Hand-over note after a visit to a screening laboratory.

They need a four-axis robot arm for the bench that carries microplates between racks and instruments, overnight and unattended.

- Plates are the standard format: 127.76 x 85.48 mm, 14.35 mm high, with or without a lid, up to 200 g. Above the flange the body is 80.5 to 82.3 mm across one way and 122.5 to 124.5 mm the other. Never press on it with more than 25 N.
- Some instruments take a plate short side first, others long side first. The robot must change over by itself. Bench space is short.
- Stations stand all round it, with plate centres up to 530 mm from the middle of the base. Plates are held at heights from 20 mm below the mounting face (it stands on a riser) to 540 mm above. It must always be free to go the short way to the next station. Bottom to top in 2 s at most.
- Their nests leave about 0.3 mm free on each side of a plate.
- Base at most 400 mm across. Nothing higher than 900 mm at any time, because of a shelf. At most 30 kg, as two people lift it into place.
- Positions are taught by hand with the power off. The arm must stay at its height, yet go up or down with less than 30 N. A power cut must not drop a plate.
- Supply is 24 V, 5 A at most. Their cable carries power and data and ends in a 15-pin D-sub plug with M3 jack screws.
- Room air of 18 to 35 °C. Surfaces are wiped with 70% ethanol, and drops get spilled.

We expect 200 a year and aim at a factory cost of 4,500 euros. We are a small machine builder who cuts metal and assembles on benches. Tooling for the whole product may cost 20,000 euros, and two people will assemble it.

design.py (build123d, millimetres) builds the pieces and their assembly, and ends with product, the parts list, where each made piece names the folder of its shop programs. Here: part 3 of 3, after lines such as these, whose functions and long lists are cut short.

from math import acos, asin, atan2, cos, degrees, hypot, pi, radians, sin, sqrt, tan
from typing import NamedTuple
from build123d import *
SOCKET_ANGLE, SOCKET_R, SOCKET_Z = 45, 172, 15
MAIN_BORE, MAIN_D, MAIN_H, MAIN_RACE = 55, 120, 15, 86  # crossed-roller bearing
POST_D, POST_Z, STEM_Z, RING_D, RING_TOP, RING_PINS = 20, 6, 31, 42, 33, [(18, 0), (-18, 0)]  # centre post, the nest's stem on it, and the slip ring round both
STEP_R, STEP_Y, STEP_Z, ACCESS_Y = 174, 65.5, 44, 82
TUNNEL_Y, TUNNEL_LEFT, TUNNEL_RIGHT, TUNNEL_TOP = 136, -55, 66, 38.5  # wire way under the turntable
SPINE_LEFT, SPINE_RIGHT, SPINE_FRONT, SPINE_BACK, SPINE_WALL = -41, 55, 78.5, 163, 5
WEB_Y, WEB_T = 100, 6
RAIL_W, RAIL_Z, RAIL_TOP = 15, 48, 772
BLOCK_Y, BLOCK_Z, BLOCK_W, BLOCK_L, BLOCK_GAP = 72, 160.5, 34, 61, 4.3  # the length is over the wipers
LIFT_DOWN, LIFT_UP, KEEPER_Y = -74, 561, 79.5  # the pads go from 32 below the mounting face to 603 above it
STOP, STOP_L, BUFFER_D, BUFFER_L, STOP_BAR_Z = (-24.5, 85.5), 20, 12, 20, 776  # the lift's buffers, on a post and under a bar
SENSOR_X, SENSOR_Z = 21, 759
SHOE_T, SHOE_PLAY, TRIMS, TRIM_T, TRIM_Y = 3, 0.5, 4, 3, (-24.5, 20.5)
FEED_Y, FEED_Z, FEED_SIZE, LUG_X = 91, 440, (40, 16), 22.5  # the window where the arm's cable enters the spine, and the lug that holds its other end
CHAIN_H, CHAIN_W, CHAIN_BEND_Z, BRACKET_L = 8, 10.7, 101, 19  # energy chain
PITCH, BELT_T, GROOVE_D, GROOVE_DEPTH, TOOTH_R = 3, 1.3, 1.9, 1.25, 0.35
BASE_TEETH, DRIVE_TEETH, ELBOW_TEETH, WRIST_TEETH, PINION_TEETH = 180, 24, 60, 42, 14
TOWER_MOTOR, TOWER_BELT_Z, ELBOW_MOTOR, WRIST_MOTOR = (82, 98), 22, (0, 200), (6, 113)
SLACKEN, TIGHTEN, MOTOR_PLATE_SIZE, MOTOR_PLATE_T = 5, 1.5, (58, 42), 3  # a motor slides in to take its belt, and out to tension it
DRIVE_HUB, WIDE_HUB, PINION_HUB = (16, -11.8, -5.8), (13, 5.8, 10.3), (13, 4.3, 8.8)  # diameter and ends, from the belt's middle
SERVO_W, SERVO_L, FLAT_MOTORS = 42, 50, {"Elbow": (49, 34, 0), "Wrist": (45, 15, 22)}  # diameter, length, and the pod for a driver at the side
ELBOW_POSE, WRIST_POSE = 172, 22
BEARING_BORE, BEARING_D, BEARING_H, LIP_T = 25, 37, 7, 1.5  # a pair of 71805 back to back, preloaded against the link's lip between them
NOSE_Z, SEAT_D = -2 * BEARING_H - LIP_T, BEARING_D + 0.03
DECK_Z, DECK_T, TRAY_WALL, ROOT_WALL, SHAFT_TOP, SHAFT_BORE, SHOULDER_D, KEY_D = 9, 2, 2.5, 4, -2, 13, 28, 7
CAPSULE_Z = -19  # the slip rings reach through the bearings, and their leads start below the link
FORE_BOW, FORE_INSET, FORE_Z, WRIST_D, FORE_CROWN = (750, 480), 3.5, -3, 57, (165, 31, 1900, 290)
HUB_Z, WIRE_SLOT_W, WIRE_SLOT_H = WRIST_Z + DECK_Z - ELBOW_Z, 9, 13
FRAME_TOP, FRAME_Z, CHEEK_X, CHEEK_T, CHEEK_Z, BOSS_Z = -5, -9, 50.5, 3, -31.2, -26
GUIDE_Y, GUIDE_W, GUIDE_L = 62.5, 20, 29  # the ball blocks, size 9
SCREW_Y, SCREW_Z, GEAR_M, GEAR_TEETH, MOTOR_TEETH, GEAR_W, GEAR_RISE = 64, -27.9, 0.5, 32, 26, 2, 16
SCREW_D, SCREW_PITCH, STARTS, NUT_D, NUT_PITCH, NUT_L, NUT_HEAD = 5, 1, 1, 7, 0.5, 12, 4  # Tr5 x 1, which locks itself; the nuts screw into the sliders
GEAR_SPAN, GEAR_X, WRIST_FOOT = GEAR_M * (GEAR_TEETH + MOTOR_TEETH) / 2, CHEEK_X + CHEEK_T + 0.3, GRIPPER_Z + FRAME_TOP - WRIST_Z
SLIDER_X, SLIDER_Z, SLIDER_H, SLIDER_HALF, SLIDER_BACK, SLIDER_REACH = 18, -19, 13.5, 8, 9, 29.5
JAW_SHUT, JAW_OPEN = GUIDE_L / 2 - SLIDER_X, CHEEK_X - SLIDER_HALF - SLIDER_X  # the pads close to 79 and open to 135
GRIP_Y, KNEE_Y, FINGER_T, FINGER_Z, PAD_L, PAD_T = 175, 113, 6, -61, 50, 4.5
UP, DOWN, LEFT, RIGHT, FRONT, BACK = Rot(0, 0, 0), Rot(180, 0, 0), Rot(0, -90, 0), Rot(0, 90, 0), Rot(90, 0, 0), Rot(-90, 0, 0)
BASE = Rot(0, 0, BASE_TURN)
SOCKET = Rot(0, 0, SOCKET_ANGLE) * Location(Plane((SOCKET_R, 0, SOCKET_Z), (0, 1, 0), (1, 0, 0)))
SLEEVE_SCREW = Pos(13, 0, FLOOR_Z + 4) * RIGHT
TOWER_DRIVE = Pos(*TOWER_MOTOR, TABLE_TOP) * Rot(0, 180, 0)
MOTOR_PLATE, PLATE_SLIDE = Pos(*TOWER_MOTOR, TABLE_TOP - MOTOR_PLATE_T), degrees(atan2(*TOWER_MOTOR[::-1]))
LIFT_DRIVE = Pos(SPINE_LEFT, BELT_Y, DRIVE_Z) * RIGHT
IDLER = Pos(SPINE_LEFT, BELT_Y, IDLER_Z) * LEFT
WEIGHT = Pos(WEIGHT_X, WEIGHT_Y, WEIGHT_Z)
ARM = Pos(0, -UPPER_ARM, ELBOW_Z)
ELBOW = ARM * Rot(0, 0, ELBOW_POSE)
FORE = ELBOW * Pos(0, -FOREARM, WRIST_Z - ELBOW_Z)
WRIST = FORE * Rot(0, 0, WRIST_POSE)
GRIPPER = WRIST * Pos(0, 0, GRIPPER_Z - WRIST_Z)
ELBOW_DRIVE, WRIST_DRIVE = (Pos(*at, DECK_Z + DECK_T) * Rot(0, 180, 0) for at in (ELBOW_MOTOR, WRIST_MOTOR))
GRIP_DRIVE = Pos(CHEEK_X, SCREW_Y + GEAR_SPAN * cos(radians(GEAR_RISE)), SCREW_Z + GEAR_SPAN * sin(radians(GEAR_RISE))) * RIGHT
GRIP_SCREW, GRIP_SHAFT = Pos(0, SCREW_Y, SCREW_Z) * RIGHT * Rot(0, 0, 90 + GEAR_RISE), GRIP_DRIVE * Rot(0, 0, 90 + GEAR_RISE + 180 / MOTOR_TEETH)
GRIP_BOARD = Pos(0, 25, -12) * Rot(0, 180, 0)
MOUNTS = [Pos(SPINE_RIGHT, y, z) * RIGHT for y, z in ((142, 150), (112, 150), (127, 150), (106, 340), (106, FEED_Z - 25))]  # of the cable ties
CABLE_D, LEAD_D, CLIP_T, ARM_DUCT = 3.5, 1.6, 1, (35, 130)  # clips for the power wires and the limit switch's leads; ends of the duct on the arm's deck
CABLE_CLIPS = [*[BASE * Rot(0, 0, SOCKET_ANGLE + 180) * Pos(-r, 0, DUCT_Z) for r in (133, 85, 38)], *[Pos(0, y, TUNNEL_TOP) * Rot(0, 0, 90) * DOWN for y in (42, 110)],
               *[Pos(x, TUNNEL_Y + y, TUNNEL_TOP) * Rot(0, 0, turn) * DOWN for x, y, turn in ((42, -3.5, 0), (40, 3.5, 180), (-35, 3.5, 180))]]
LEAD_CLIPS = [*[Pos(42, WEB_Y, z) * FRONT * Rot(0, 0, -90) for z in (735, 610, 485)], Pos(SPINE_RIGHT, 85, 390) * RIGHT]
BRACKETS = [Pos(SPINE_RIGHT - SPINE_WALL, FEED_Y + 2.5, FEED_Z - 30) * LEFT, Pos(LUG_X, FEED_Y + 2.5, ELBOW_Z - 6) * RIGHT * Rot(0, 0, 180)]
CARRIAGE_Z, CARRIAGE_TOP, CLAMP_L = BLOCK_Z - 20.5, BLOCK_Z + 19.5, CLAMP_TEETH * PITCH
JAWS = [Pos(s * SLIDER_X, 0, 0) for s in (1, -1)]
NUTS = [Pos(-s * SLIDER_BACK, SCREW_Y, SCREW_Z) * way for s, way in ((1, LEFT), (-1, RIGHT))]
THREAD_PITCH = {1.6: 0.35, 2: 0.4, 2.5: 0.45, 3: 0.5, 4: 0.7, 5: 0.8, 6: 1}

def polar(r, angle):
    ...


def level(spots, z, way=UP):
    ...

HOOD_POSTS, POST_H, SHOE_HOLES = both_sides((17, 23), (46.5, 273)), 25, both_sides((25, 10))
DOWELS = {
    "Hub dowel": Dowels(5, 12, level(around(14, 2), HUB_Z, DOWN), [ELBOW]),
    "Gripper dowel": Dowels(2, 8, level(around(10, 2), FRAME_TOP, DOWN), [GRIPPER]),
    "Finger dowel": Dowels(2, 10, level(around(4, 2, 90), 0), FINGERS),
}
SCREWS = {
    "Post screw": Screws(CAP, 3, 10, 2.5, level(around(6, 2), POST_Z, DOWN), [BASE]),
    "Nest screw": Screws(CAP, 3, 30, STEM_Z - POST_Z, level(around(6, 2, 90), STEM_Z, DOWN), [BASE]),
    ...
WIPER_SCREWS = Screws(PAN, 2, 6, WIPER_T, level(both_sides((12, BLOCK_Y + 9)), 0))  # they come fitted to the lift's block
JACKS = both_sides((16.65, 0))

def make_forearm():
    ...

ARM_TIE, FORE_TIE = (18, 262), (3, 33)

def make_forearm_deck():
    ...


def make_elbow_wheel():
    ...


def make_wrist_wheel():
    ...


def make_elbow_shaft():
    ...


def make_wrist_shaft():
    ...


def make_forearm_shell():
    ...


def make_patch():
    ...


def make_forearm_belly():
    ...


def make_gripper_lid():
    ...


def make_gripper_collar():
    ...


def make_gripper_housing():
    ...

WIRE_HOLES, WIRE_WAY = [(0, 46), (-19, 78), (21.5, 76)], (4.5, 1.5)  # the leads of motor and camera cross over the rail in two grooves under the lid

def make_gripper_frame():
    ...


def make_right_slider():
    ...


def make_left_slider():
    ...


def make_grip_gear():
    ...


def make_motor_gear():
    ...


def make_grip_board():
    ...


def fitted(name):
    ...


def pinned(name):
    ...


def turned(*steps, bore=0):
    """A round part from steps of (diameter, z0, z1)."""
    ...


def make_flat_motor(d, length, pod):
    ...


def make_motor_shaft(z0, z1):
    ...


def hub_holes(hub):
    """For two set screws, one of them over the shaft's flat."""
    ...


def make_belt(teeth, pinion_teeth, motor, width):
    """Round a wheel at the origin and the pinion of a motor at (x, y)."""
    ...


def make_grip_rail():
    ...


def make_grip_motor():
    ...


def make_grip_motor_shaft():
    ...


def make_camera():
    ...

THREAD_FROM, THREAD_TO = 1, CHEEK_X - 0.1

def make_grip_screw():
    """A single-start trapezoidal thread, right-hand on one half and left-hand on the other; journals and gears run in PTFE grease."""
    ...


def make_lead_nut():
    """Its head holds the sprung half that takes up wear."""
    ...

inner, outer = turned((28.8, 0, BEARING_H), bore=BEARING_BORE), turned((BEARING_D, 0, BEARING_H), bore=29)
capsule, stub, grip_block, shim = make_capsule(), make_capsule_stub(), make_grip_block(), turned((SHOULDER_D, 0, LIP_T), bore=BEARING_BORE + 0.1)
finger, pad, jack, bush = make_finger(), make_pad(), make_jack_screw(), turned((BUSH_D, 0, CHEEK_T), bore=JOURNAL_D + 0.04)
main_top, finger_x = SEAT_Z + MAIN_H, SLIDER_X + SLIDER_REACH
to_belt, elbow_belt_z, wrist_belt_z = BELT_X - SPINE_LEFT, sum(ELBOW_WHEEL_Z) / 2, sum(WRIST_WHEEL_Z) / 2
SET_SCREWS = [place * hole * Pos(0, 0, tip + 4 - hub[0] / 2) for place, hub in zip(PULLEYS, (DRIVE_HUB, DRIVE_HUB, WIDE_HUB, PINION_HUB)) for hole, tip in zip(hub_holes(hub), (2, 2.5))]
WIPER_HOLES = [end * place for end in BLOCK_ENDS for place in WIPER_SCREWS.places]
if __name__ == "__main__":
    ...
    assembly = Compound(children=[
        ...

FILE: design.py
        *[link * Pos(0, 0, z) * inner for link in (ELBOW, WRIST) for z in (NOSE_Z, -BEARING_H)],  # Bearing inner ring
        *[link * Pos(0, 0, NOSE_Z + BEARING_H) * shim for link in (ELBOW, WRIST)],  # Preload shim
        *[link * capsule for link in (ELBOW, WRIST)],  # Capsule
        *[link * stub for link in (ARM, FORE)],  # Capsule stub
        ELBOW * make_elbow_shaft(),  # Elbow shaft-1
        ELBOW * make_elbow_wheel(),  # Elbow wheel-1
        FORE * make_forearm(),  # Forearm-1
        FORE * make_forearm_deck(),  # Forearm deck-1
        FORE * make_forearm_shell(),  # Forearm shell-1
        FORE * make_patch(),  # Patch-1
        FORE * make_forearm_belly(),  # Forearm belly-1
        FORE * WRIST_DRIVE * make_flat_motor(*FLAT_MOTORS["Wrist"]),  # Wrist motor-1
        FORE * WRIST_DRIVE * make_motor_shaft(-8, 15),  # Wrist motor shaft-1
        FORE * Pos(0, 0, wrist_belt_z) * make_belt(WRIST_TEETH, PINION_TEETH, WRIST_MOTOR, 6),  # Wrist belt-1
        WRIST * make_wrist_shaft(),  # Wrist shaft-1
        WRIST * make_wrist_wheel(),  # Wrist wheel-1
        GRIPPER * make_gripper_frame(),  # Gripper frame-1
        GRIPPER * make_gripper_lid(),  # Gripper lid-1
        GRIPPER * make_gripper_collar(),  # Gripper collar-1
        GRIPPER * make_gripper_housing(),  # Gripper housing-1
        GRIPPER * GRIP_BOARD * make_grip_board(),  # Grip board-1
        GRIPPER * turned((11, FRAME_Z, FRAME_TOP), (12.6, FRAME_TOP, FRAME_TOP + 1), (12.6, FRAME_Z - 1, FRAME_Z), bore=8),  # Grommet-1
        GRIPPER * make_camera(),  # Camera-1
        GRIPPER * make_grip_rail(),  # Grip rail-1
        *[GRIPPER * jaw * grip_block for jaw in JAWS],  # Grip block
        GRIPPER * JAWS[0] * make_right_slider(),  # Right slider-1
        GRIPPER * JAWS[1] * make_left_slider(),  # Left slider-1
        GRIPPER * JAWS[0] * NUTS[0] * make_lead_nut(),  # Right lead nut-1
        GRIPPER * JAWS[1] * NUTS[1] * make_lead_nut(),  # Left lead nut-1
        GRIPPER * GRIP_SCREW * make_grip_screw(),  # Grip screw-1
        *[GRIPPER * Pos(s * CHEEK_X, SCREW_Y, SCREW_Z) * way * bush for s, way in ((1, RIGHT), (-1, LEFT))],  # Bush
        GRIPPER * GRIP_DRIVE * make_grip_motor(),  # Grip motor-1
        GRIPPER * GRIP_SHAFT * make_grip_motor_shaft(),  # Grip motor shaft-1
        GRIPPER * GRIP_SCREW * Pos(0, 0, GEAR_X) * make_grip_gear(),  # Grip gear-1
        GRIPPER * GRIP_SHAFT * Pos(0, 0, GEAR_X - CHEEK_X) * make_motor_gear(),  # Motor gear-1
        *[GRIPPER * Pos(x, 0) * finger for x in (finger_x, -finger_x - FINGER_T)],  # Finger
        *[GRIPPER * Pos(s * finger_x, GRIP_Y, FINGER_Z) * Rot(0, 0, a) * pad for s, a in ((1, 0), (-1, 180))],  # Pad
        *pinned("Hub dowel"),  # Hub dowel
        *pinned("Gripper dowel"),  # Gripper dowel
        *pinned("Finger dowel"),  # Finger dowel
        *fitted("Post screw"),  # Post screw
        *fitted("Nest screw"),  # Nest screw
        *fitted("Inner ring screw"),  # Inner ring screw
        *fitted("Outer ring screw"),  # Outer ring screw
        *fitted("Base wheel screw"),  # Base wheel screw
        *fitted("Slip ring screw"),  # Slip ring screw
        *fitted("Socket plate screw"),  # Socket plate screw
        *fitted("Spine screw"),  # Spine screw
        *fitted("Cap screw"),  # Cap screw
        *fitted("Rail screw"),  # Rail screw
        *fitted("Tower motor screw"),  # Tower motor screw
        *fitted("Motor plate screw"),  # Motor plate screw
        *fitted("Sensor screw"),  # Sensor screw
        *fitted("Lift motor screw"),  # Lift motor screw
        *fitted("Idler screw"),  # Idler screw
        *fitted("Idler plate screw"),  # Idler plate screw
        *fitted("Clamp screw"),  # Clamp screw
        *fitted("Trim screw"),  # Trim screw
        *fitted("Shoe screw"),  # Shoe screw
        *fitted("Bracket screw"),  # Bracket screw
        *fitted("Controller screw"),  # Controller screw
        *fitted("Blue lower screw"),  # Blue lower screw
        *fitted("Blue upper screw"),  # Blue upper screw
        *fitted("Grey cover screw"),  # Grey cover screw
        *fitted("Block screw"),  # Block screw
        *fitted("Arm screw"),  # Arm screw
        *fitted("Arm deck screw"),  # Arm deck screw
        *fitted("Belly screw"),  # Belly screw
        *fitted("Hood post screw"),  # Hood post screw
        *fitted("Hood screw"),  # Hood screw
        *fitted("Flat motor screw"),  # Flat motor screw
        *fitted("Wheel screw"),  # Wheel screw
        *fitted("Capsule screw"),  # Capsule screw
        *fitted("Hub screw"),  # Hub screw
        *fitted("Forearm deck screw"),  # Forearm deck screw
        *fitted("Forearm belly screw"),  # Forearm belly screw
        *fitted("Shell screw"),  # Shell screw
        *fitted("Gripper screw"),  # Gripper screw
        *fitted("Lid screw"),  # Lid screw
        *fitted("Collar screw"),  # Collar screw
        *fitted("Housing screw"),  # Housing screw
        *fitted("Grip board screw"),  # Grip board screw
        *fitted("Grip rail screw"),  # Grip rail screw
        *fitted("Slider screw"),  # Slider screw
        *fitted("Grip motor screw"),  # Grip motor screw
        *fitted("Camera screw"),  # Camera screw
        *fitted("Finger screw"),  # Finger screw
    ])

    def copies(*names):
        """Names of copies: all of a set of screws, "Pad*2" for the first two, or the name as it stands."""
        out = []
        for name in names:
            piece, _, count = name.partition("*")
            count = len(SCREWS[name].places) * len(SCREWS[name].frames) if name in SCREWS else int(count or 0)
            out += [f"{piece}-{k + 1}" for k in range(count)] or [name]
        return out

    def some(piece, first, last):
        return [f"{piece}-{k}" for k in range(first, last + 1)]

    def point(frame, *xyz):
        return [round(v, 2) for v in (frame * Pos(*xyz)).position]

    def way(frame, *xyz):
        return [round(v, 4) for v in (frame * Pos(*xyz)).position - frame.position]

    def put(names, direction=None, travel=40):
        names = copies(names) if isinstance(names, str) else names
        return {"put": names, "from": direction, "travel": travel} if direction else {"put": names}

    def group(name, *steps):
        return {"group": name, "steps": list(steps)}

    def led(name, *path):
        return {"put": [name], "path": list(path)}

    def hinge(name, on, moves, frame, **more):
        return {"name": name, "type": "hinge", "on": on, "moves": moves, "at": point(frame, 0, 0, 0), "axis": way(frame, 0, 0, 1), **more}

    def slide(name, on, moves, at, axis, low, high, **more):
        return {"name": name, "type": "slide", "on": on, "moves": moves, "at": at, "axis": axis, "range": [low, high], **more}

    def joint_steps(k, link):
        """Bearings, shaft, wheel and slip ring of the elbow (0) or the wrist (1)."""
        rings = [[f"Bearing outer ring-{2 * k + n}", f"Bearing inner ring-{2 * k + n}"] for n in (1, 2)]
        return [put(rings[0], BELOW), put(f"{link} shaft-1", BELOW), put(f"Preload shim-{k + 1}", ABOVE), put(rings[1], ABOVE), put(f"{link} wheel-1", ABOVE),
                put(some("Wheel screw", 3 * k + 1, 3 * k + 3), ABOVE),
                put([f"Capsule-{k + 1}", f"Capsule stub-{k + 1}"], ABOVE), put(some("Capsule screw", 3 * k + 1, 3 * k + 3), ABOVE)]

    def tighten(k):
        return [put(f"Pulley set screw-{n}", way(SET_SCREWS[n - 1], 0, 0, 1), 12) for n in (2 * k - 1, 2 * k)]

    def drive_steps(k, link, frame, pulley):
        """The motor goes on its deck, and the belt is hung on its pinion."""
        return [put([f"{link} motor-1", f"{link} motor shaft-1"], ABOVE), put(some("Flat motor screw", 3 * k + 1, 3 * k + 3), BELOW), put(pulley, BELOW), *tighten(k + 3),
                led(f"{link} belt-1", way(frame, 0, 80, 0), [0, 0, -30])]

    ABOVE, BELOW, EAST, WEST, NEAR, FAR = [0, 0, 1], [0, 0, -1], [1, 0, 0], [-1, 0, 0], [0, -1, 0], [0, 1, 0]
    ACROSS, BACK_ACROSS, OUTWARD = way(GRIPPER, 1, 0, 0), way(GRIPPER, -1, 0, 0), way(BASE * SOCKET, 0, 0, 1)
    ALUMINIUM, RESIN, SHEET, PROFILE = "aluminium 6061-T6", "cast polyurethane", "aluminium 5052-H32", "aluminium 6063-T6"
    GREY, SILVER, YELLOW = "#c9cdcd paint", "#b8b5b0 anodised aluminium", "#dfe57a plastic"
    MADE = {
        (ALUMINIUM, "#b4b5b3 paint"): ["Base", "Turntable"],
        (ALUMINIUM, SILVER): ["Nest", "Post", "Base wheel", "Carriage", "Belt clamp", "Upper arm", "Forearm", "Elbow shaft", "Wrist shaft", "Elbow wheel", "Wrist wheel", "Gripper frame"],
        (SHEET, SILVER): ["Socket plate", "Motor plate", "Idler plate", "Arm deck", "Forearm deck"],
        (PROFILE, "black anodised"): ["Spine"], (PROFILE, SILVER): ["Strip", "Left strip", "Right strip"],
        (RESIN, GREY): ["Grey cover", "Cap", "Hood", "Belly", "Forearm shell", "Forearm belly", "Gripper lid", "Gripper collar", "Gripper housing"],
        (RESIN, "#4479c2 paint"): ["Blue cover"], (RESIN, YELLOW): ["Band", "Patch"], ("rubber PU", "light grey rubber"): ["Pad"],
        ("mild steel S235", "zinc steel"): ["Counterweight", "Trim plate", "Stop bar"], ("acetal (POM)", "white plastic"): ["Upper shoe", "Lower shoe"],
        ("brass C360", "brass"): ["Right slider", "Left slider", "Grip gear", "Motor gear"],
        ("stainless steel 304", "stainless steel"): ["Finger"], ("FR4", "green plastic"): ["Controller", "Grip board"],
    }
    SERVO = "servo motor with driver and multi-turn encoder, RS-485, 24 V"
    BOUGHT = {  # what it is: its pieces, with their grams
        ("crossed-roller bearing 55 x 120 x 15, both rings tapped M5, with two lip seals, drag 150 N mm each", "steel"): {"Main bearing inner ring": 380, "Main bearing outer ring": 616, "Main bearing seal": 2},
        ("angular-contact ball bearing 71805, 25 x 37 x 7, matched for a preloaded pair back to back", "steel"): {"Bearing inner ring": 9, "Bearing outer ring": 12},
        ("through-bore slip ring 20 x 42, 4 rings 5 A", "black plastic"): {"Slip ring sleeve": 25, "Slip ring housing": 55},
        ("capsule slip ring 12.5 x 24 with flange, 4 rings 2 A", "black plastic"): {"Capsule": 8, "Capsule stub": 2},
        ("ball guide 15, rail 724 long with one block and its two end wipers, drag 1.2 N each", "dark grey steel"): {"Lift rail": 1045, "Lift block": 176, "Block wiper": 1.6, "Wiper screw": 0.2},
        ("miniature ball guide 9, rail 107 long with two preloaded blocks", "steel"): {"Grip rail": 40, "Grip block": 16},
        (f"NEMA 17 {SERVO} 25 W 0.6 Nm", "black paint"): {"Servo motor": 420, "Servo shaft": 5},
        (f"flat 49 x 34 {SERVO} 25 W 0.5 Nm", "black paint"): {"Elbow motor": 175, "Elbow motor shaft": 3},
        (f"flat 45 x 15 hybrid {SERVO} 12 W 0.2 Nm, the driver in a pod at its side", "black paint"): {"Wrist motor": 130, "Wrist motor shaft": 3},
        ("12 mm gear motor with encoder, D-shaft 3 x 6.5, 24 V 2 W 400 rpm 0.06 Nm", "steel"): {"Grip motor": 12, "Grip motor shaft": 0.6},
        ("idler pulley HTD 3M 24 teeth on ball bearings, axle tapped M5", "aluminium"): {"Idler axle": 12, "Idler wheel": 12},
        ("timing pulley HTD 3M 24 teeth, bore 5, hub tapped M3 twice", "aluminium"): {"Drive pulley": 15},
        ("timing pulley HTD 3M 14 teeth, bore 5, hub tapped M3 twice", "aluminium"): {"Pinion": 4},
        ("timing pulley HTD 3M 14 teeth for a 9 mm belt, bore 5, hub tapped M3 twice", "aluminium"): {"Wide pinion": 5},
        ("toothed belt HTD 606-3M-9", "black rubber"): {"Tower belt": 13},
        ("open toothed belt HTD 3M-9, 1482 long", "black rubber"): {"Lift belt": 30},
        ("toothed belt HTD 513-3M-9", "black rubber"): {"Elbow belt": 11},
        ("toothed belt HTD 312-3M-6", "black rubber"): {"Wrist belt": 5},
        ("barcode camera module 5 V 0.7 W, UART", "black plastic"): {"Camera": 6},
        ("D-sub 15 panel socket with solder cups and M3 inserts", "steel"): {"Control socket": 9},
        ("D-sub jack screw M3", "steel"): {"Jack screw": 1},
        ("round spacer 10 x 20, tapped M4, with M4 stud", "zinc steel"): {"Stop post": 12},
        ("polyurethane rubber buffer 12 x 20, 90 Shore A, with M4 stud", "black rubber"): {"Buffer": 4},
        ("Hall switch with screw hole and leads, 5 V, open collector", "black plastic"): {"Limit switch": 1},
        ("neodymium magnet 3 x 4", "steel"): {"Magnet": 0.2},
        ("hex spacer 5.5 x 25, both ends tapped M3", "zinc steel"): {"Hood post": 4},
        ("plain bronze bush 3 x 5 x 3", "bronze"): {"Bush": 0.3},
        ("self-adhesive cable tie mount 19 x 9.5", "black plastic"): {"Tie mount": 0.2},
        ("self-adhesive nylon cable clip for 3.5 mm", "black plastic"): {"Cable clip": 0.2},
        ("self-adhesive nylon cable clip for 1.6 mm", "black plastic"): {"Lead clip": 0.1},
        ("self-adhesive mini wiring duct 7 x 6 with lid, cut to 95", "grey plastic"): {"Wire duct": 2.5},
        ("ground shim ring 25 x 28 x 1.5, picked to match the link's lip", "steel"): {"Preload shim": 1.5},
        ("rolled stainless twin lead screw Tr5 x 1, single-start, right- and left-hand, with 3 mm journals", "stainless steel"): {"Grip screw": 13},
        ("anti-backlash lead nut Tr5 x 1, right-hand, PEEK, spring-loaded, nose M7 x 0.5", "black plastic"): {"Right lead nut": 1},
        ("anti-backlash lead nut Tr5 x 1, left-hand, PEEK, spring-loaded, nose M7 x 0.5", "black plastic"): {"Left lead nut": 1},
        ("rubber grommet 8 x 11 x 4", "black rubber"): {"Grommet": 0.3},
        ("micro energy chain 5 x 7 inside, bend radius 10, 400 long with end brackets", "black plastic"): {"Energy chain": 12, "Chain bracket": 0.6},
        ("nylon spacer 3.2 x 6 x 6", "white plastic"): {"Spacer": 0.2},
    }
    STANDARD = {"Block keeper": "FOOT 10x4", "Sleeve set screw": "ISO4026 M3x3", "Pulley set screw": "ISO4026 M3x4", **{name: f"ISO2338 {s.d}x{s.length}" for name, s in DOWELS.items()},
                **{name: f"{s.kind} M{s.d}x{s.length}" for name, s in SCREWS.items()}}
    pieces = {name: {"folder": name.lower().replace(" ", "_"), "material": material, "finish": finish} for (material, finish), names in MADE.items() for name in names}
    pieces |= {name: {"bought": what, "finish": finish, "grams": grams} for (what, finish), parts in BOUGHT.items() for name, grams in parts.items()}
    pieces |= {name: {"bought": what} for name, what in STANDARD.items()}
    pieces["Block keeper"]["finish"] = "black rubber"
    for name in ("Main bearing seal", "Block wiper"):
        pieces[name] |= {"material": "rubber NBR", "finish": "black rubber"}
    for name in SCREWS:
        pieces[name]["finish"] = "stainless steel"

    def threads(piece, d, places, depth, male=False, pitch=None):
        pieces[piece].setdefault("threads", []).extend({"male": male, "d": d, "pitch": pitch or THREAD_PITCH[d], "from": point(p, 0, 0, 0), "to": point(p, 0, 0, -depth)} for p in places)

    for piece, name, depth in (("Main bearing inner ring", "Inner ring screw", MAIN_H), ("Main bearing outer ring", "Outer ring screw", MAIN_H), ("Slip ring housing", "Slip ring screw", 8),
                         ("Servo motor", "Lift motor screw", 4.5), ("Elbow motor", "Flat motor screw", 5.5), ("Wrist motor", "Flat motor screw", 5.5), ("Idler axle", "Idler screw", 9),
                         ("Lift block", "Block screw", 5), ("Grip block", "Slider screw", 3), ("Grip motor", "Grip motor screw", 2.1), ("Camera", "Camera screw", 5)):
        threads(piece, SCREWS[name].d, SCREWS[name].places, depth)
    threads("Lift block", WIPER_SCREWS.d, WIPER_HOLES, 5)
    threads("Wiper screw", WIPER_SCREWS.d, [UP], WIPER_SCREWS.length, True)
    threads("Hood post", 3, [DOWN, Pos(0, 0, POST_H)], 8)
    threads("Control socket", 3, level(JACKS, 0), 3)
    threads("Jack screw", 3, [UP], 5, True)
    threads("Stop post", 4, [UP], 6, True)
    threads("Stop post", 4, [Pos(0, 0, STOP_L)], 9)
    threads("Buffer", 4, [UP], 6, True)
    threads("Slip ring sleeve", 3, [SLEEVE_SCREW], 3)
    for piece, hub in (("Drive pulley", DRIVE_HUB), ("Wide pinion", WIDE_HUB), ("Pinion", PINION_HUB)):
        threads(piece, 3, hub_holes(hub), hub[0] / 2 - 2.5)
    threads("Grip screw", SCREW_D, [Pos(0, 0, THREAD_TO), Pos(0, 0, -THREAD_FROM)], THREAD_TO - THREAD_FROM, True, SCREW_PITCH)
    for side, place in zip(("Right", "Left"), NUTS):
        threads(f"{side} slider", NUT_D, [place], SLIDER_BACK + SLIDER_HALF, pitch=NUT_PITCH)
        threads(f"{side} lead nut", NUT_D, [UP], NUT_L, True, NUT_PITCH)
        threads(f"{side} lead nut", SCREW_D, [Pos(0, 0, NUT_HEAD)], NUT_L + NUT_HEAD, pitch=SCREW_PITCH)

    def end(copy, by, frame, at, out, row=(1, 0, 0), **more):
        return {"on": copy, "by": by, "at": point(frame, *at), "out": way(frame, *out), "row": way(frame, *row), **more}

    def header(board, ref, **more):
        return {"board": board, "ref": ref, **more}

    def tie(copy, frame, at, along):
        return {"tie": copy, "at": point(frame, *at), "along": way(frame, *along)}

    def mounted(k, sense=1):
        return tie(f"Tie mount-{k}", MOUNTS[k - 1], (0, 0, 5), (sense, 0, 0))

    def chain_end(k):
        return tie(f"Chain bracket-{k}", BRACKETS[k - 1], (6, 0, CHAIN_H / 2), WEST) | {"row": FAR}

    def clipped(piece, places, d):
        return [{"by": f"{piece}-{k}", "at": point(place, 0, 0, CLIP_T + d / 2), "along": way(place, 1, 0, 0)} for k, place in enumerate(places, 1)]

    def harness(name, after, size, nets, first, *between, last):
        """One run from end to end; between lie its free lengths, its holds and the points that it is led through."""
        stations = [f"h{k}" if isinstance(item, dict) else item for k, item in enumerate(between)]
        return {"name": name, "after": after, "ends": {"a": first, "b": last}, "holds": {h: item for h, item in zip(stations, between) if isinstance(item, dict)}, "runs": [["a", *stations, "b"]],
                "wires": [[net, f"a.{k}", f"b.{k}", f"{size} {colour}", amps] for k, ((net, amps), colour) in enumerate(zip(nets.items(), ("red", "black", "white", "blue", "yellow", "green")), 1)]}

    def bus(amps, plus="+24V"):
        return {plus: amps, "GND": amps, "BUS_A": 0.05, "BUS_B": 0.05}

    def servo_socket(k, frame):
        return end(f"Servo motor-{k}", "JST PH 4", frame, (0, SERVO_W / 2, 8 - SERVO_L), FAR, keyed="label")

    def flat_socket(link, frame, side, **more):
        d, _, pod = FLAT_MOTORS[link]
        return end(f"{link} motor-1", "JST PH 4", frame, (0, d / 2 if side > 0 else -d / 2 - pod, -9), (0, side, 0), **more)

    SUPPLY, DUCT, THREADED = {"VIN": 2.8, "GND": 2.8, "HOST_A": 0.05, "HOST_B": 0.05}, BASE * Rot(0, 0, SOCKET_ANGLE), {"fitted_in_place": True}
    ROOF, DECK, OVER = TUNNEL_TOP - CLIP_T - CABLE_D / 2, DECK_Z + DECK_T + 1.5, FRAME_TOP - 0.3
    LATER, CLIPS, ON_SPINE = {"after": "Arm screw-1"}, clipped("Cable clip", CABLE_CLIPS, CABLE_D), clipped("Lead clip", LEAD_CLIPS, LEAD_D)
    harnesses = [
        harness("Socket", "Socket plate screw-1", "AWG22 flex", SUPPLY, end("Control socket-1", "solder", BASE * SOCKET, (0, 0, -8), BELOW, pitch=2.8),
                33, CLIPS[0], 48.5, CLIPS[1], 47.5, CLIPS[2], 26, last=end("Slip ring sleeve-1", "lead", DUCT, (13, 0, 11), EAST, FAR, pitch=1.6)),
        harness("Tower feed", "Spine screw-1", "AWG22 flex", SUPPLY, end("Slip ring housing-1", "solder", UP, (0, 18.5, RING_TOP), (0, 0.8, 0.6), pitch=2, after="Outer ring screw-1"),
                23.5, CLIPS[3], 68.5, CLIPS[4], 61, [4, TUNNEL_Y - 4, ROOF], CLIPS[5],
                135, [TUNNEL_RIGHT, TUNNEL_Y - 2, STEP_Z], mounted(1, -1), 85, last=header("Controller-1", "J1", **THREADED)),
        harness("Tower motor", "Motor plate screw-1", "AWG24 flex", bus(0.8, "TOWER_24V"), header("Controller-1", "J2", keyed="label"), 90, [75, 112, 190], mounted(2), 95, [80, 138, 100], last=servo_socket(1, TOWER_DRIVE)),
        harness("Lift motor", "Spine screw-1", "AWG24 flex", bus(0.8, "LIFT_24V"), header("Controller-1", "J3", keyed="label"), 80, mounted(3), 138, [TUNNEL_RIGHT - 2, TUNNEL_Y + 3, STEP_Z],
                CLIPS[6], 75.5, CLIPS[7], 80, [TUNNEL_LEFT - 2, TUNNEL_Y + 2, STEP_Z + 4], [-72, 143, 64],
                last=servo_socket(2, LIFT_DRIVE)),
        harness("Lift loop", "Controller screw-1", "AWG24 flex", bus(1.2, "ARM_24V>+24V"), header("Controller-1", "J4"), 65, mounted(4, -1), 76, mounted(5, -1), 55, [SPINE_RIGHT + 5, FEED_Y + 6, FEED_Z - 4], [SPINE_RIGHT - 3, FEED_Y + 1, FEED_Z - 4], chain_end(1),
                420, chain_end(2), 62, [26, 91, CARRIAGE_TOP + 7], [23, 78, CARRIAGE_TOP + 8], tie("Arm deck-1", ARM, (*ARM_TIE, DECK), NEAR) | LATER, 44,
                last=flat_socket("Elbow", ARM * ELBOW_DRIVE, 1, **LATER)),
        harness("Limit switch", "Controller screw-1", "AWG28 flex", {"+5V": 0.01, "GND": 0.01, "LIMIT": 0.01}, end("Limit switch-1", "lead", UP, (SENSOR_X + 3, WEB_Y - 2, SENSOR_Z + 4), EAST, ABOVE, pitch=1),
                38, ON_SPINE[0], 125.5, ON_SPINE[1], 125.5, ON_SPINE[2], 105, [SPINE_RIGHT - 2, FEED_Y - 2, FEED_Z + 12], ON_SPINE[3], 135, last=header("Controller-1", "J5")),
        harness("Upper arm", "Arm deck screw-1", "AWG26 flex", bus(0.6), flat_socket("Elbow", ARM * ELBOW_DRIVE, -1), 170, *[point(ARM, 0, y, DECK + 1.5) for y in ARM_DUCT[::-1]],
                last=end("Capsule stub-1", "lead", ARM, (0, 3, 13.5), FAR, pitch=1)),
        harness("Elbow", "Capsule screw-1", "AWG26 flex", bus(0.6), end("Capsule-1", "lead", ELBOW, (0, 0, CAPSULE_Z), BELOW, pitch=1), 89, point(ELBOW, 0, -12, HUB_Z + 8),
                last=flat_socket("Wrist", FORE * WRIST_DRIVE, 1, after="Hub screw-1", **THREADED)),
        harness("Forearm", "Forearm deck screw-1", "AWG26 flex", bus(0.15), flat_socket("Wrist", FORE * WRIST_DRIVE, -1),
                36, tie("Forearm deck-1", FORE, (*FORE_TIE, DECK), NEAR), 32, last=end("Capsule stub-2", "lead", FORE, (0, 3, 13.5), FAR, pitch=1)),
        harness("Wrist", "Gripper screw-1", "AWG26 flex", bus(0.15), end("Capsule-2", "lead", WRIST, (0, 0, CAPSULE_Z), BELOW, pitch=1), 44, point(GRIPPER, 0, 1, -22), point(GRIPPER, 0, 6, -30),
                last=header("Grip board-1", "J1", **THREADED)),
        harness("Grip motor", "Grip board screw-1", "AWG30 flex", {"MOTOR_A": 0.2, "MOTOR_B": 0.2, "+5V": 0.01, "GND": 0.01, "COUNT_A": 0.01, "COUNT_B": 0.01},
                end("Grip motor-1", "JST SH 6", GRIPPER * GRIP_DRIVE, (-6, 0, -27.5), WEST, FAR),
                88, point(GRIPPER, 18, 71, OVER), point(GRIPPER, 4, 51.5, OVER), point(GRIPPER, 1.5, 46, -9), point(GRIPPER, 3, 44, -29), last=header("Grip board-1", "J2")),
        harness("Camera", "Grip board screw-1", "AWG28 flex", {"+5V": 0.14, "GND": 0.14, "CAMERA_TX": 0.01, "CAMERA_RX": 0.01}, end("Camera-1", "JST SH 4", GRIPPER, (-12.5, 83, FRAME_Z - 9), WEST, FAR),
                94, point(GRIPPER, *WIRE_HOLES[1], -9), point(GRIPPER, -16, 73, OVER), point(GRIPPER, -3.5, 52, OVER), point(GRIPPER, -1.5, 46, -9), point(GRIPPER, -5, 44, -28), last=header("Grip board-1", "J3")),
    ]
    loop, arm = (next(h for h in harnesses if h["name"] == name) for name in ("Lift loop", "Upper arm"))
    run = loop["runs"][0]
    loop["runs"] = [run[:9], {"via": run[8:11], "cover": "bonded", "chain": True}, run[10:]]  # the wires lie side by side in the chain
    arm["runs"] = [{"via": arm["runs"][0], "in": "Wire duct-1"}]

    def act(name, joint, to, grip, at, by, curve):
        return {"act": name, "joint": joint, "from": 0, "to": to, "grip": grip, "at": at, "hold": "Base-1", "by": by, "curve": [[0, curve[0]], [to / 20, curve[1]], [to, curve[1]]], "source": "worked"}

    ON_PLATE = 81.5 / 2 + PAD_T - finger_x  # where the jaws meet the long sides of a plate's body
    LEAD = STARTS * SCREW_PITCH
    PER_MM = 360 * GEAR_TEETH / MOTOR_TEETH / LEAD  # degrees of the grip motor
    STRETCHED = {"elbow": -ELBOW_POSE, "wrist": 180 - WRIST_POSE}
    WIPERS = [[copy, "Lift rail-1"] for copy in copies("Block wiper*2")]
    SEALS = [[copy, "Main bearing inner ring-1"] for copy in copies("Main bearing seal*2")]
    product = {
        "name": "Four-axis microplate mover",
        "yearly": 200,
        "pieces": pieces,
        "bodies": {
            "base": ["Base-1"],
            "tower": copies("Turntable-1", "Main bearing outer ring-1", "Main bearing seal*2", "Slip ring housing-1", "Servo motor*2", "Tower belt-1", "Spine-1", "Strip-1", "Left strip-1", "Right strip-1", "Lift rail-1",
                            "Stop post-1", "Buffer*2", "Stop bar-1", "Block keeper-1", "Limit switch-1", "Sensor screw", "Motor plate-1", "Motor plate screw",
                            "Idler plate-1", "Idler axle-1", "Lift belt-1", "Controller-1", "Spacer*4", "Tie mount*5", *some("Cable clip", 4, 8), "Lead clip*4", "Energy chain-1", "Chain bracket-1", "Bracket screw-1", "Blue cover-1", "Grey cover-1", "Band-1", "Cap-1", "Outer ring screw", "Slip ring screw",
                            "Spine screw", "Cap screw", "Rail screw", "Tower motor screw", "Lift motor screw", "Idler screw", "Idler plate screw", "Controller screw", "Blue lower screw",
                            "Blue upper screw", "Grey cover screw"),
            "tower pulley": ["Servo shaft-1", "Drive pulley-1", *some("Pulley set screw", 1, 2)],
            "lift pulley": ["Servo shaft-2", "Drive pulley-2", *some("Pulley set screw", 3, 4)],
            "idler": ["Idler wheel-1"],
            "weight": copies("Counterweight-1", "Buffer-3", "Buffer-4", "Upper shoe-1", "Lower shoe-1", "Shoe screw", f"Trim plate*{TRIMS}", "Trim screw", "Belt clamp-2", *some("Clamp screw", 4, 6)),
            "arm": copies("Carriage-1", "Magnet-1", "Chain bracket-2", "Bracket screw-2", "Lift block-1", "Block wiper*2", "Wiper screw*4", "Belt clamp-1", "Clamp screw*3", "Block screw", "Upper arm-1", "Arm screw", "Arm deck-1", "Wire duct-1", "Arm deck screw", "Hood post*4", "Hood post screw", "Hood-1", "Hood screw",
                          "Belly-1", "Belly screw", "Elbow motor-1", "Flat motor screw*3", "Elbow belt-1", "Bearing outer ring*2", "Capsule stub-1"),
            "elbow pinion": ["Elbow motor shaft-1", "Wide pinion-1", *some("Pulley set screw", 5, 6)],
            "forearm": copies("Forearm-1", "Elbow shaft-1", "Elbow wheel-1", "Bearing inner ring*2", "Preload shim-1", "Capsule-1", "Wheel screw*3", "Capsule screw*3", "Hub screw", "Hub dowel*2", "Forearm deck-1", "Forearm deck screw", "Forearm shell-1",
                        "Shell screw", "Patch-1", "Forearm belly-1", "Forearm belly screw", "Wrist motor-1", "Wrist belt-1", "Capsule stub-2",
                        *some("Flat motor screw", 4, 6), *some("Bearing outer ring", 3, 4)),
            "wrist pinion": ["Wrist motor shaft-1", "Pinion-1", *some("Pulley set screw", 7, 8)],
            "gripper": copies("Gripper frame-1", "Wrist shaft-1", "Wrist wheel-1", "Preload shim-2", "Capsule-2", "Gripper screw", "Gripper dowel*2", "Gripper lid-1", "Lid screw", "Gripper collar-1", "Collar screw", "Gripper housing-1",
                        "Housing screw", "Grip board-1", "Grip board screw", "Grommet-1", "Camera-1", "Camera screw", "Grip rail-1", "Grip rail screw", "Bush*2", "Grip motor-1", "Grip motor screw",
                        *some("Wheel screw", 4, 6), *some("Capsule screw", 4, 6), *some("Bearing inner ring", 3, 4)),
            "grip pinion": ["Grip motor shaft-1", "Motor gear-1"],
            "grip screw": ["Grip screw-1", "Grip gear-1"],
            "right jaw": copies("Right slider-1", "Right lead nut-1", "Grip block-1", "Slider screw*4", "Finger-1", "Finger screw-1", "Finger dowel*2", "Pad-1"),
            "left jaw": ["Left slider-1", "Left lead nut-1", "Grip block-2", *some("Slider screw", 5, 8), "Finger-2", "Finger screw-2", *some("Finger dowel", 3, 4), "Pad-2"],
        },
        "joins": [  # retaining compound keeps bearings, bushes and gears from creeping; the bearings bear on their lips, and the gears are driven by their flats
            *[[f"Bearing outer ring-{k + 1}", link, "glue"] for k, link in enumerate(["Upper arm-1"] * 2 + ["Forearm-1"] * 2)],
            *[[f"Bush-{k}", "Gripper frame-1", "glue"] for k in (1, 2)],
            *[[f"Pad-{k}", f"Finger-{k}", "glue"] for k in (1, 2)],
            ["Grip gear-1", "Grip screw-1", "glue"], ["Motor gear-1", "Grip motor shaft-1", "glue"],
            *[[mount, "Spine-1", "glue"] for mount in copies("Tie mount*5", "Lead clip*4")],
            *[[clip, "Base-1" if k < 3 else "Turntable-1", "glue"] for k, clip in enumerate(copies("Cable clip*8"))], ["Wire duct-1", "Arm deck-1", "glue"],
            ["Patch-1", "Forearm shell-1", "snap"], ["Block keeper-1", "Band-1", "glue"], ["Magnet-1", "Carriage-1", "glue"],
            *[[pin, ("Elbow shaft-1", "Wrist shaft-1", "Right slider-1", "Left slider-1")[k // 2], "press"] for k, pin in enumerate(copies("Hub dowel*2", "Gripper dowel*2", "Finger dowel*4"))],
        ],
        "joints": [
            hinge("swing", "base", "tower", UP),
            hinge("tower motor", "tower", "tower pulley", Pos(*TOWER_MOTOR, TOWER_BELT_Z)),
            # only the way down needs the arm stretched; the rail guides the lift, and the chain merely rolls along, one end fixed to the spine
            slide("lift", "tower", "arm", [0, WEB_Y - RAIL_W, BLOCK_Z], ABOVE, LIFT_DOWN, LIFT_UP, after=STRETCHED, flexes="Energy chain-1"),
            hinge("lift motor", "tower", "lift pulley", LIFT_DRIVE),
            hinge("idler", "tower", "idler", IDLER * DOWN),
            slide("counterweight", "tower", "weight", point(WEIGHT, 0, 0, 0), BELOW, LIFT_DOWN, LIFT_UP),
            hinge("elbow", "arm", "forearm", ARM, after={"lift": 100}),
            hinge("elbow motor", "arm", "elbow pinion", ARM * Pos(*ELBOW_MOTOR)),
            hinge("wrist", "forearm", "gripper", FORE, after={"lift": 100, "elbow": -ELBOW_POSE}),
            hinge("wrist motor", "forearm", "wrist pinion", FORE * Pos(*WRIST_MOTOR)),
            hinge("grip motor", "gripper", "grip pinion", GRIPPER * GRIP_DRIVE, range=[PER_MM * JAW_SHUT, PER_MM * JAW_OPEN]),
            hinge("grip screw", "gripper", "grip screw", GRIPPER * GRIP_SCREW),
            slide("right jaw", "gripper", "right jaw", point(GRIPPER, SLIDER_X, GUIDE_Y, SLIDER_Z), ACROSS, JAW_SHUT, JAW_OPEN),
            slide("left jaw", "gripper", "left jaw", point(GRIPPER, -SLIDER_X, GUIDE_Y, SLIDER_Z), BACK_ACROSS, JAW_SHUT, JAW_OPEN),
        ],
        "stops": [
            {"joint": "lift", "at": LIFT_DOWN, "between": ["Carriage-1", "Buffer-1"]},
            {"joint": "lift", "at": LIFT_UP, "between": ["Carriage-1", "Buffer-2"]},
            {"joint": "counterweight", "at": LIFT_DOWN, "between": ["Buffer-3", "Band-1"]},
            {"joint": "counterweight", "at": LIFT_UP, "between": ["Buffer-4", "Turntable-1"]},
            *[{"joint": jaw, "at": JAW_SHUT, "between": ["Grip block-1", "Grip block-2"]} for jaw in ("right jaw", "left jaw")],
            {"joint": "right jaw", "at": JAW_OPEN, "between": ["Right slider-1", "Gripper frame-1"]},
            {"joint": "left jaw", "at": JAW_OPEN, "between": ["Left slider-1", "Gripper frame-1"]},
        ],
        "couples": [
            {"follows": "tower motor", "drive": "swing", "between": ["Drive pulley-1", "Base wheel-1"], "belt": "Tower belt-1"},
            {"follows": "idler", "drive": "lift motor", "between": ["Idler wheel-1", "Drive pulley-2"], "belt": "Lift belt-1"},
            # the two clamps are no wheels: they ride on the belt's straight runs
            {"follows": "lift motor", "drive": "lift", "ratio": -360 / (DRIVE_TEETH * PITCH), "between": ["Drive pulley-2", "Belt clamp-1"], "belt": "Lift belt-1"},
            {"follows": "counterweight", "drive": "lift motor", "ratio": -DRIVE_TEETH * PITCH / 360, "between": ["Belt clamp-2", "Drive pulley-2"], "belt": "Lift belt-1"},
            {"follows": "elbow motor", "drive": "elbow", "between": ["Wide pinion-1", "Elbow wheel-1"], "belt": "Elbow belt-1"},
            {"follows": "wrist motor", "drive": "wrist", "between": ["Pinion-1", "Wrist wheel-1"], "belt": "Wrist belt-1"},
            {"follows": "grip screw", "drive": "grip motor", "ratio": -MOTOR_TEETH / GEAR_TEETH, "between": ["Grip gear-1", "Motor gear-1"]},
            {"follows": "right jaw", "drive": "grip screw", "ratio": -LEAD / 360, "starts": STARTS, "between": ["Right lead nut-1", "Grip screw-1"]},
            {"follows": "left jaw", "drive": "grip screw", "ratio": -LEAD / 360, "starts": STARTS, "left": True, "between": ["Left lead nut-1", "Grip screw-1"]},
        ],
        "bends": WIPERS + SEALS,
        # Each motor goes in slid toward its wheel, with its belt slack, and is then drawn back and tightened.
        # The lift belt is laid in the weight's clamp before the weight goes in, and the carriage's clamp stays loose until the belt's ends lie in it
        "order": [
            put("Base-1"), group("post", put("Post-1"), put(["Slip ring sleeve-1", "Slip ring housing-1"], ABOVE), put("Sleeve set screw-1", way(BASE, 1, 0, 0), 10), put("Slip ring screw", ABOVE)),
            put("@post", ABOVE), put("Post screw", BELOW), put("Cable clip*3", ABOVE),
            group("socket", put("Socket plate-1"), put("Control socket-1", way(BASE * SOCKET, 0, 0, -1)), put("Jack screw*2", OUTWARD)),
            put("@socket", OUTWARD), put("Socket plate screw", OUTWARD), put("Base wheel-1", ABOVE), put("Base wheel screw", ABOVE),
            put(copies("Main bearing inner ring-1", "Main bearing outer ring-1", "Main bearing seal*2"), ABOVE), put("Inner ring screw", BELOW), put("Tower belt-1", ABOVE),
            group("tower",
                  put("Spine-1"), put("Chain bracket-1", ABOVE, 380), put("Bracket screw-1", WEST, 110),
                  group("lift drive", put(["Servo motor-2", "Servo shaft-2"]), put("Drive pulley-2", EAST), *tighten(2)), put("@lift drive", WEST), put("Lift motor screw", EAST, 110),
                  put(copies("Lift rail-1", "Lift block-1", "Block wiper*2", "Wiper screw*4"), NEAR), put("Rail screw", NEAR),
                  group("carriage", put("Carriage-1"), put("Magnet-1", ABOVE), put("Chain bracket-2", EAST), put("Bracket screw-2", EAST), put("Belt clamp-1", FAR), put("Clamp screw*3", FAR)),
                  put("@carriage", ABOVE, 680), put("Block screw", NEAR, 60), put("Limit switch-1", NEAR), put("Sensor screw", NEAR),
                  group("weight", put("Counterweight-1"), put("Buffer-3", ABOVE), put("Buffer-4", BELOW),
                        put("Upper shoe-1", ABOVE), *[put(plate, ABOVE) for plate in some("Trim plate", 1, TRIMS)], put("Trim screw", ABOVE), put("Lower shoe-1", BELOW), put("Shoe screw", BELOW),
                        put("Belt clamp-2", NEAR), put(some("Clamp screw", 4, 6), NEAR)), put("@weight", ABOVE, 150),
                  group("idler", put("Idler plate-1"), put(["Idler axle-1", "Idler wheel-1"], EAST), put("Idler screw", WEST)), put("@idler", WEST), put("Idler plate screw", WEST),
                  {"put": ["Lift belt-1"], "in_place": "threaded"}, {"put": ["Energy chain-1"], "in_place": "threaded"},
                  {"put": copies("Lead clip*3"), "path": [[0, -8, 0], [-22, 0, 0], [0, -40, 0]]}, put("Lead clip-4", EAST), put("Tie mount*5", EAST), put("Spacer*4", EAST), put("Controller-1", EAST), put("Controller screw", EAST),
                  group("turntable", put("Turntable-1"), put(some("Cable clip", 4, 8), BELOW), put("Stop post-1", ABOVE), put("Buffer-1", ABOVE)),
                  put("@turntable", BELOW, 80), put("Spine screw", BELOW), put(["Left strip-1", "Right strip-1", "Strip-1"], ABOVE, 740)),
            put("@tower", ABOVE), put("Outer ring screw", ABOVE, 30),
            group("tower drive", put("Motor plate-1"), put(["Servo motor-1", "Servo shaft-1"], ABOVE), put("Tower motor screw", BELOW), put("Drive pulley-1", BELOW), *tighten(1)),
            led("@tower drive", [*polar(-SLACKEN, PLATE_SLIDE), 0], [0, 0, 35], [140, 0, 0]), put("Motor plate screw", ABOVE),
            led("Nest-1", [0, 0, 15], [0, -200, 0]), put("Nest screw", BELOW),
            group("arm",
                  put("Upper arm-1"), *joint_steps(0, "Elbow"), put("Hub dowel*2", BELOW),
                  group("arm deck", put("Arm deck-1"), put("Wire duct-1", ABOVE), put("Hood post*4", ABOVE), put("Hood post screw", BELOW), *drive_steps(0, "Elbow", ARM, "Wide pinion-1")), put("@arm deck", ABOVE), put("Arm deck screw", ABOVE),
                  group("forearm",
                        put("Forearm-1"), *joint_steps(1, "Wrist"), put("Gripper dowel*2", BELOW),
                        group("forearm deck", put("Forearm deck-1"), *drive_steps(1, "Wrist", FORE, "Pinion-1")), put("@forearm deck", ABOVE), put("Forearm deck screw", ABOVE),
                        put("Forearm shell-1", ABOVE), put("Shell screw", ABOVE)),
                  put("Belly-1", BELOW, 60), put("Belly screw", BELOW), put("@forearm", BELOW), put("Hub screw", BELOW), put("Forearm belly-1", BELOW), put("Forearm belly screw", BELOW),
                  led("Patch-1", [0, 0, 7], [120, 0, 0]),
                  group("gripper",
                        put("Gripper frame-1"), put("Grommet-1", BELOW, 10), {"put": ["Grip rail-1", "Grip block-1", "Grip block-2"], "path": [[0, 0, -0.3], way(GRIPPER, 130, 0, 0)]}, put("Grip rail screw", BELOW),
                        {"put": ["Grip motor-1", "Grip motor shaft-1"], "path": [way(GRIPPER, -8, 0, 0), [0, 0, -30]]}, put("Grip motor screw", ACROSS), put("Camera-1", BELOW), put("Camera screw", ABOVE),
                        group("jaws", put("Grip screw-1"), put("Right lead nut-1", ACROSS, 55), put("Left lead nut-1", BACK_ACROSS, 55), put("Right slider-1", ACROSS, 50), put("Left slider-1", BACK_ACROSS, 50),
                              put("Finger dowel*2", ACROSS), put(some("Finger dowel", 3, 4), BACK_ACROSS)),
                        put("@jaws", BELOW), put("Slider screw", BELOW),
                        put("Bush-1", ACROSS), put("Bush-2", BACK_ACROSS), put("Grip gear-1", ACROSS), put("Motor gear-1", ACROSS), put("Grip board-1", BELOW), put("Grip board screw", BELOW),
                        put("Gripper collar-1", ABOVE), put("Collar screw", ABOVE), put("Gripper lid-1", ABOVE), put("Lid screw", ABOVE)),
                  put("@gripper", BELOW), put("Gripper screw", BELOW), put("Gripper housing-1", BELOW), put("Housing screw", BELOW)),
            put("@arm", NEAR, 300), put("Arm screw", ABOVE), put("Hood-1", ABOVE, 80), put("Hood screw", ABOVE),
            put("Blue cover-1", EAST, 140), put("Blue lower screw", EAST, 70), put("Blue upper screw", EAST), put("Grey cover-1", WEST, 110), put("Grey cover screw", WEST, 70),
            group("band", put("Band-1"), put("Block keeper-1", BELOW), put("Stop bar-1", ABOVE), put("Buffer-2", BELOW)), put("@band", ABOVE), put("Cap-1", ABOVE), put("Cap screw", ABOVE),
            group("right finger", put("Finger-1"), put("Pad-1", BACK_ACROSS)), put("@right finger", ACROSS), put("Finger screw-1", ACROSS),
            group("left finger", put("Finger-2"), put("Pad-2", ACROSS)), put("@left finger", BACK_ACROSS), put("Finger screw-2", BACK_ACROSS),
        ],
        "harnesses": harnesses,
        "show": [
            {"move": {"lift": 180, "grip motor": round(PER_MM * 4)}, "seconds": 0.9},
            {"move": {"swing": 50, **STRETCHED}, "seconds": 1.5},
            {"move": {"lift": 20}, "seconds": 0.6},
            {"move": {"grip motor": round(PER_MM * ON_PLATE)}, "seconds": 1.4},
            {"move": {"lift": 360}, "seconds": 1.1},
            {"move": {"swing": -50, "elbow": -110, "wrist": 96}, "seconds": 1.3},
        ],
        "carries": [{"on": ["Pad-1", "Pad-2"], "newtons": 2.5}],
        "stands": False,
        "mounted": ["Base-1"],
        "spec": {
            "size": [None, None, 800], "grams": 25000, "volts": 24, "watts": 96,
            "mates": [["Nest-1", "SBS nest"]], "wetted": [], "meets": ["ethanol"], "range_c": [15, 40],
            "work": [{"drive": "grip motor", "by": "motor", "out": "right jaw", "travel": JAW_OPEN - JAW_SHUT, "newtons": 2 * 20, "rated": 60}],  # the one screw presses both jaws
            "loads": [{"on": "Pad-1", "newtons": 20, "way": ACROSS}, {"on": "Pad-2", "newtons": 20, "way": BACK_ACROSS}],
            "acts": [
                act("raise the arm to teach", "lift", 300, "Hood-1", point(ARM, 0, 120, 20), [*WIPERS, "belt and motor drag"], (20, 14)),
                act("swing the tower to teach", "swing", 90, "Hood-1", point(ARM, -36, 0, 10), [*SEALS, "belt and motor drag"], (5, 3.5)),
                act("unfold the elbow", "elbow", -ELBOW_POSE, "Forearm shell-1", point(FORE, WRIST_D / 2, 0, 6), ["belt and motor drag", "slip ring brushes"], (1.5, 1)),
                act("turn the wrist", "wrist", 90, "Gripper housing-1", point(GRIPPER, 0, 70, -24), ["belt and motor drag", "slip ring brushes"], (1.5, 1)),
                {"act": "plate in nest", "mate": "SBS plate", "hold": "Nest-1", "by": ["its weight"], "curve": [[0, 1], [10, 1]], "source": "worked"},
            ],
        },
    }
